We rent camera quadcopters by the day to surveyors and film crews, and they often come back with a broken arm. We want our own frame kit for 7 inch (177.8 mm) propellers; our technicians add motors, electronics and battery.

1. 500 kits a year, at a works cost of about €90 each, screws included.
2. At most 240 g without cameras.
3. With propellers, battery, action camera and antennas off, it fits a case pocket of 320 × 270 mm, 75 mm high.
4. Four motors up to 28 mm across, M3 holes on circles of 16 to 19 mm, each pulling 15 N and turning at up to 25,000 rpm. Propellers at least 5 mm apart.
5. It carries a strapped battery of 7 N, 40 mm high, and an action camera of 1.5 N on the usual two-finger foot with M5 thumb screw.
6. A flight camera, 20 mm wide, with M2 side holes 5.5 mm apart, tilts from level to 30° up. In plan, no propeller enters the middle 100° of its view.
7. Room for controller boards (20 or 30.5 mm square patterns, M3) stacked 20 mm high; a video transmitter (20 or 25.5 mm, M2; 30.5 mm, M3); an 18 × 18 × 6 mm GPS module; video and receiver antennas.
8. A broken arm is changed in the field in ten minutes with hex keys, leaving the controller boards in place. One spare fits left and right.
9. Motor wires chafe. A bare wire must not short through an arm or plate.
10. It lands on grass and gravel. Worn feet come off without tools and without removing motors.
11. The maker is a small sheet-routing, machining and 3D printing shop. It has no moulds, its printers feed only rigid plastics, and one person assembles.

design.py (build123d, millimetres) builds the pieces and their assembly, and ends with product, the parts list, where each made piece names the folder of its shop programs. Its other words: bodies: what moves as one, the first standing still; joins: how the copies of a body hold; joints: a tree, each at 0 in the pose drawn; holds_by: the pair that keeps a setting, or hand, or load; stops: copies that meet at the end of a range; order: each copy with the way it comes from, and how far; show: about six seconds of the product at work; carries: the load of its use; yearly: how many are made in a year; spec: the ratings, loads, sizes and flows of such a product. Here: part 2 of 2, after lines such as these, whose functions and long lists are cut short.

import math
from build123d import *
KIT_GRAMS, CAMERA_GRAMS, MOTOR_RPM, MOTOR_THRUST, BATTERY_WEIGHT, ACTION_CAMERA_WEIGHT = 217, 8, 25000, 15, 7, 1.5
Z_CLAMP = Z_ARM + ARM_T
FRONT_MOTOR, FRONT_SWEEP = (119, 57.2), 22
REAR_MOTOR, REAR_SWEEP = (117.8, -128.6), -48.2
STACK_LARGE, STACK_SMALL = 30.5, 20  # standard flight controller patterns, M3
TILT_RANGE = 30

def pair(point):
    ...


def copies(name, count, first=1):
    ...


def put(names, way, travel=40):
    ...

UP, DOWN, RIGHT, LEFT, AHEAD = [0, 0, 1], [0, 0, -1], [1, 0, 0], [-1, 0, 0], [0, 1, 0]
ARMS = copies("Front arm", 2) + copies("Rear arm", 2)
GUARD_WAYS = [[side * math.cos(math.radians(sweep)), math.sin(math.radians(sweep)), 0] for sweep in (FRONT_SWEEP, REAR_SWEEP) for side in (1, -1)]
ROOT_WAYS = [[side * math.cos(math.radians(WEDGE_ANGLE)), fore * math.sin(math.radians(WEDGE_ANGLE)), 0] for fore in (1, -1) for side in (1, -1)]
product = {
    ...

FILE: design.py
    "order": [
        # The core is built belly up on a 10 mm pin through the three wire holes; the stack screws stay half a turn loose until the arms are in
        put("Clamp plate-1", UP),
        put(copies("Clamp nut", 8), UP),
        put("Centre key-1", DOWN),
        put("Base plate-1", DOWN),
        put(copies("Stack screw", 4), DOWN),
        # Each arm slides along its horn and gets its root screw before it is let go; the wedges ride in on their screws, and are drawn up before the others are tightened
        *[step for k, (arm, way) in enumerate(zip(ARMS, ROOT_WAYS), 1) for step in (put(arm, way, 25), put(f"Root screw-{k}", DOWN))],
        put(copies("Standoff", 4), UP),
        put(copies("Standoff screw", 4), DOWN),
        {"group": "right wedge", "steps": [put("Root wedge-1", UP), put("Wedge screw-1", RIGHT, 15)]},
        put("@right wedge", RIGHT, 15),
        {"group": "left wedge", "steps": [put("Root wedge-2", UP), put("Wedge screw-2", LEFT, 15)]},
        put("@left wedge", LEFT, 15),
        {"group": "right brace", "steps": [put("Brace-1", UP), put(copies("Brace nut", 4), DOWN)]},
        put("@right brace", DOWN),
        {"group": "left brace", "steps": [put("Brace-2", UP), put(copies("Brace nut", 4, 5), DOWN)]},
        put("@left brace", DOWN),
        put(copies("Brace screw", 8), UP),
        {"group": "right cage", "steps": [put("Right cage side-1", UP), put("Right camera mount-1", RIGHT)]},
        put("@right cage", UP), put(copies("Cage screw", 4)[::2], DOWN),
        {"group": "left cage", "steps": [put("Left cage side-1", UP), put("Left camera mount-1", LEFT)]},
        put("@left cage", UP), put(copies("Cage screw", 4)[1::2], DOWN),
        put("Flight camera-1", AHEAD),
        put(copies("Camera screw", 4)[::2], RIGHT), put(copies("Camera screw", 4)[1::2], LEFT),
        put("Receiver antenna mount-1", DOWN),
        put(copies("Standoff", 2, 5), UP),
        put(copies("Tail screw", 2), DOWN),
        put("GPS tray-1", UP),
        put("Video antenna mount-1", UP),
        put("Right side cover-1", RIGHT, 20), put("Left side cover-1", LEFT, 20),
        {"group": "top plate", "steps": [put("Top plate-1", UP), put(copies("Top nut", 2), DOWN)]},
        put("@top plate", UP),
        put(copies("Top screw", 6) + copies("Cage screw", 4, 5), UP),
        put("Action camera mount-1", UP),
        put(copies("Mount screw", 2), UP),
        put("Battery pad-1", UP),
        *[put(guard, way, 30) for guard, way in zip(copies("Tip guard", 4), GUARD_WAYS)],
    ],
    "show": [{"move": {"camera tilt": angle}, "seconds": 1.5} for angle in (TILT_RANGE, 0, TILT_RANGE / 2, 0)],
    "carries": [{"on": ["Battery pad-1"], "newtons": BATTERY_WEIGHT}, {"on": ["Action camera mount-1"], "newtons": ACTION_CAMERA_WEIGHT}],
    "spec": {
        "grams": KIT_GRAMS + CAMERA_GRAMS,
        "use": "outdoor",
        "rpm": MOTOR_RPM,
        "mates": [["Clamp plate-1", f"holes {side}"] for side in (STACK_SMALL, STACK_LARGE)],
        "loads": [{"on": arm, "newtons": MOTOR_THRUST, "way": UP, "at": [*motor, Z_CLAMP]} for arm, motor in zip(ARMS, pair(FRONT_MOTOR) + pair(REAR_MOTOR))],
    },
}
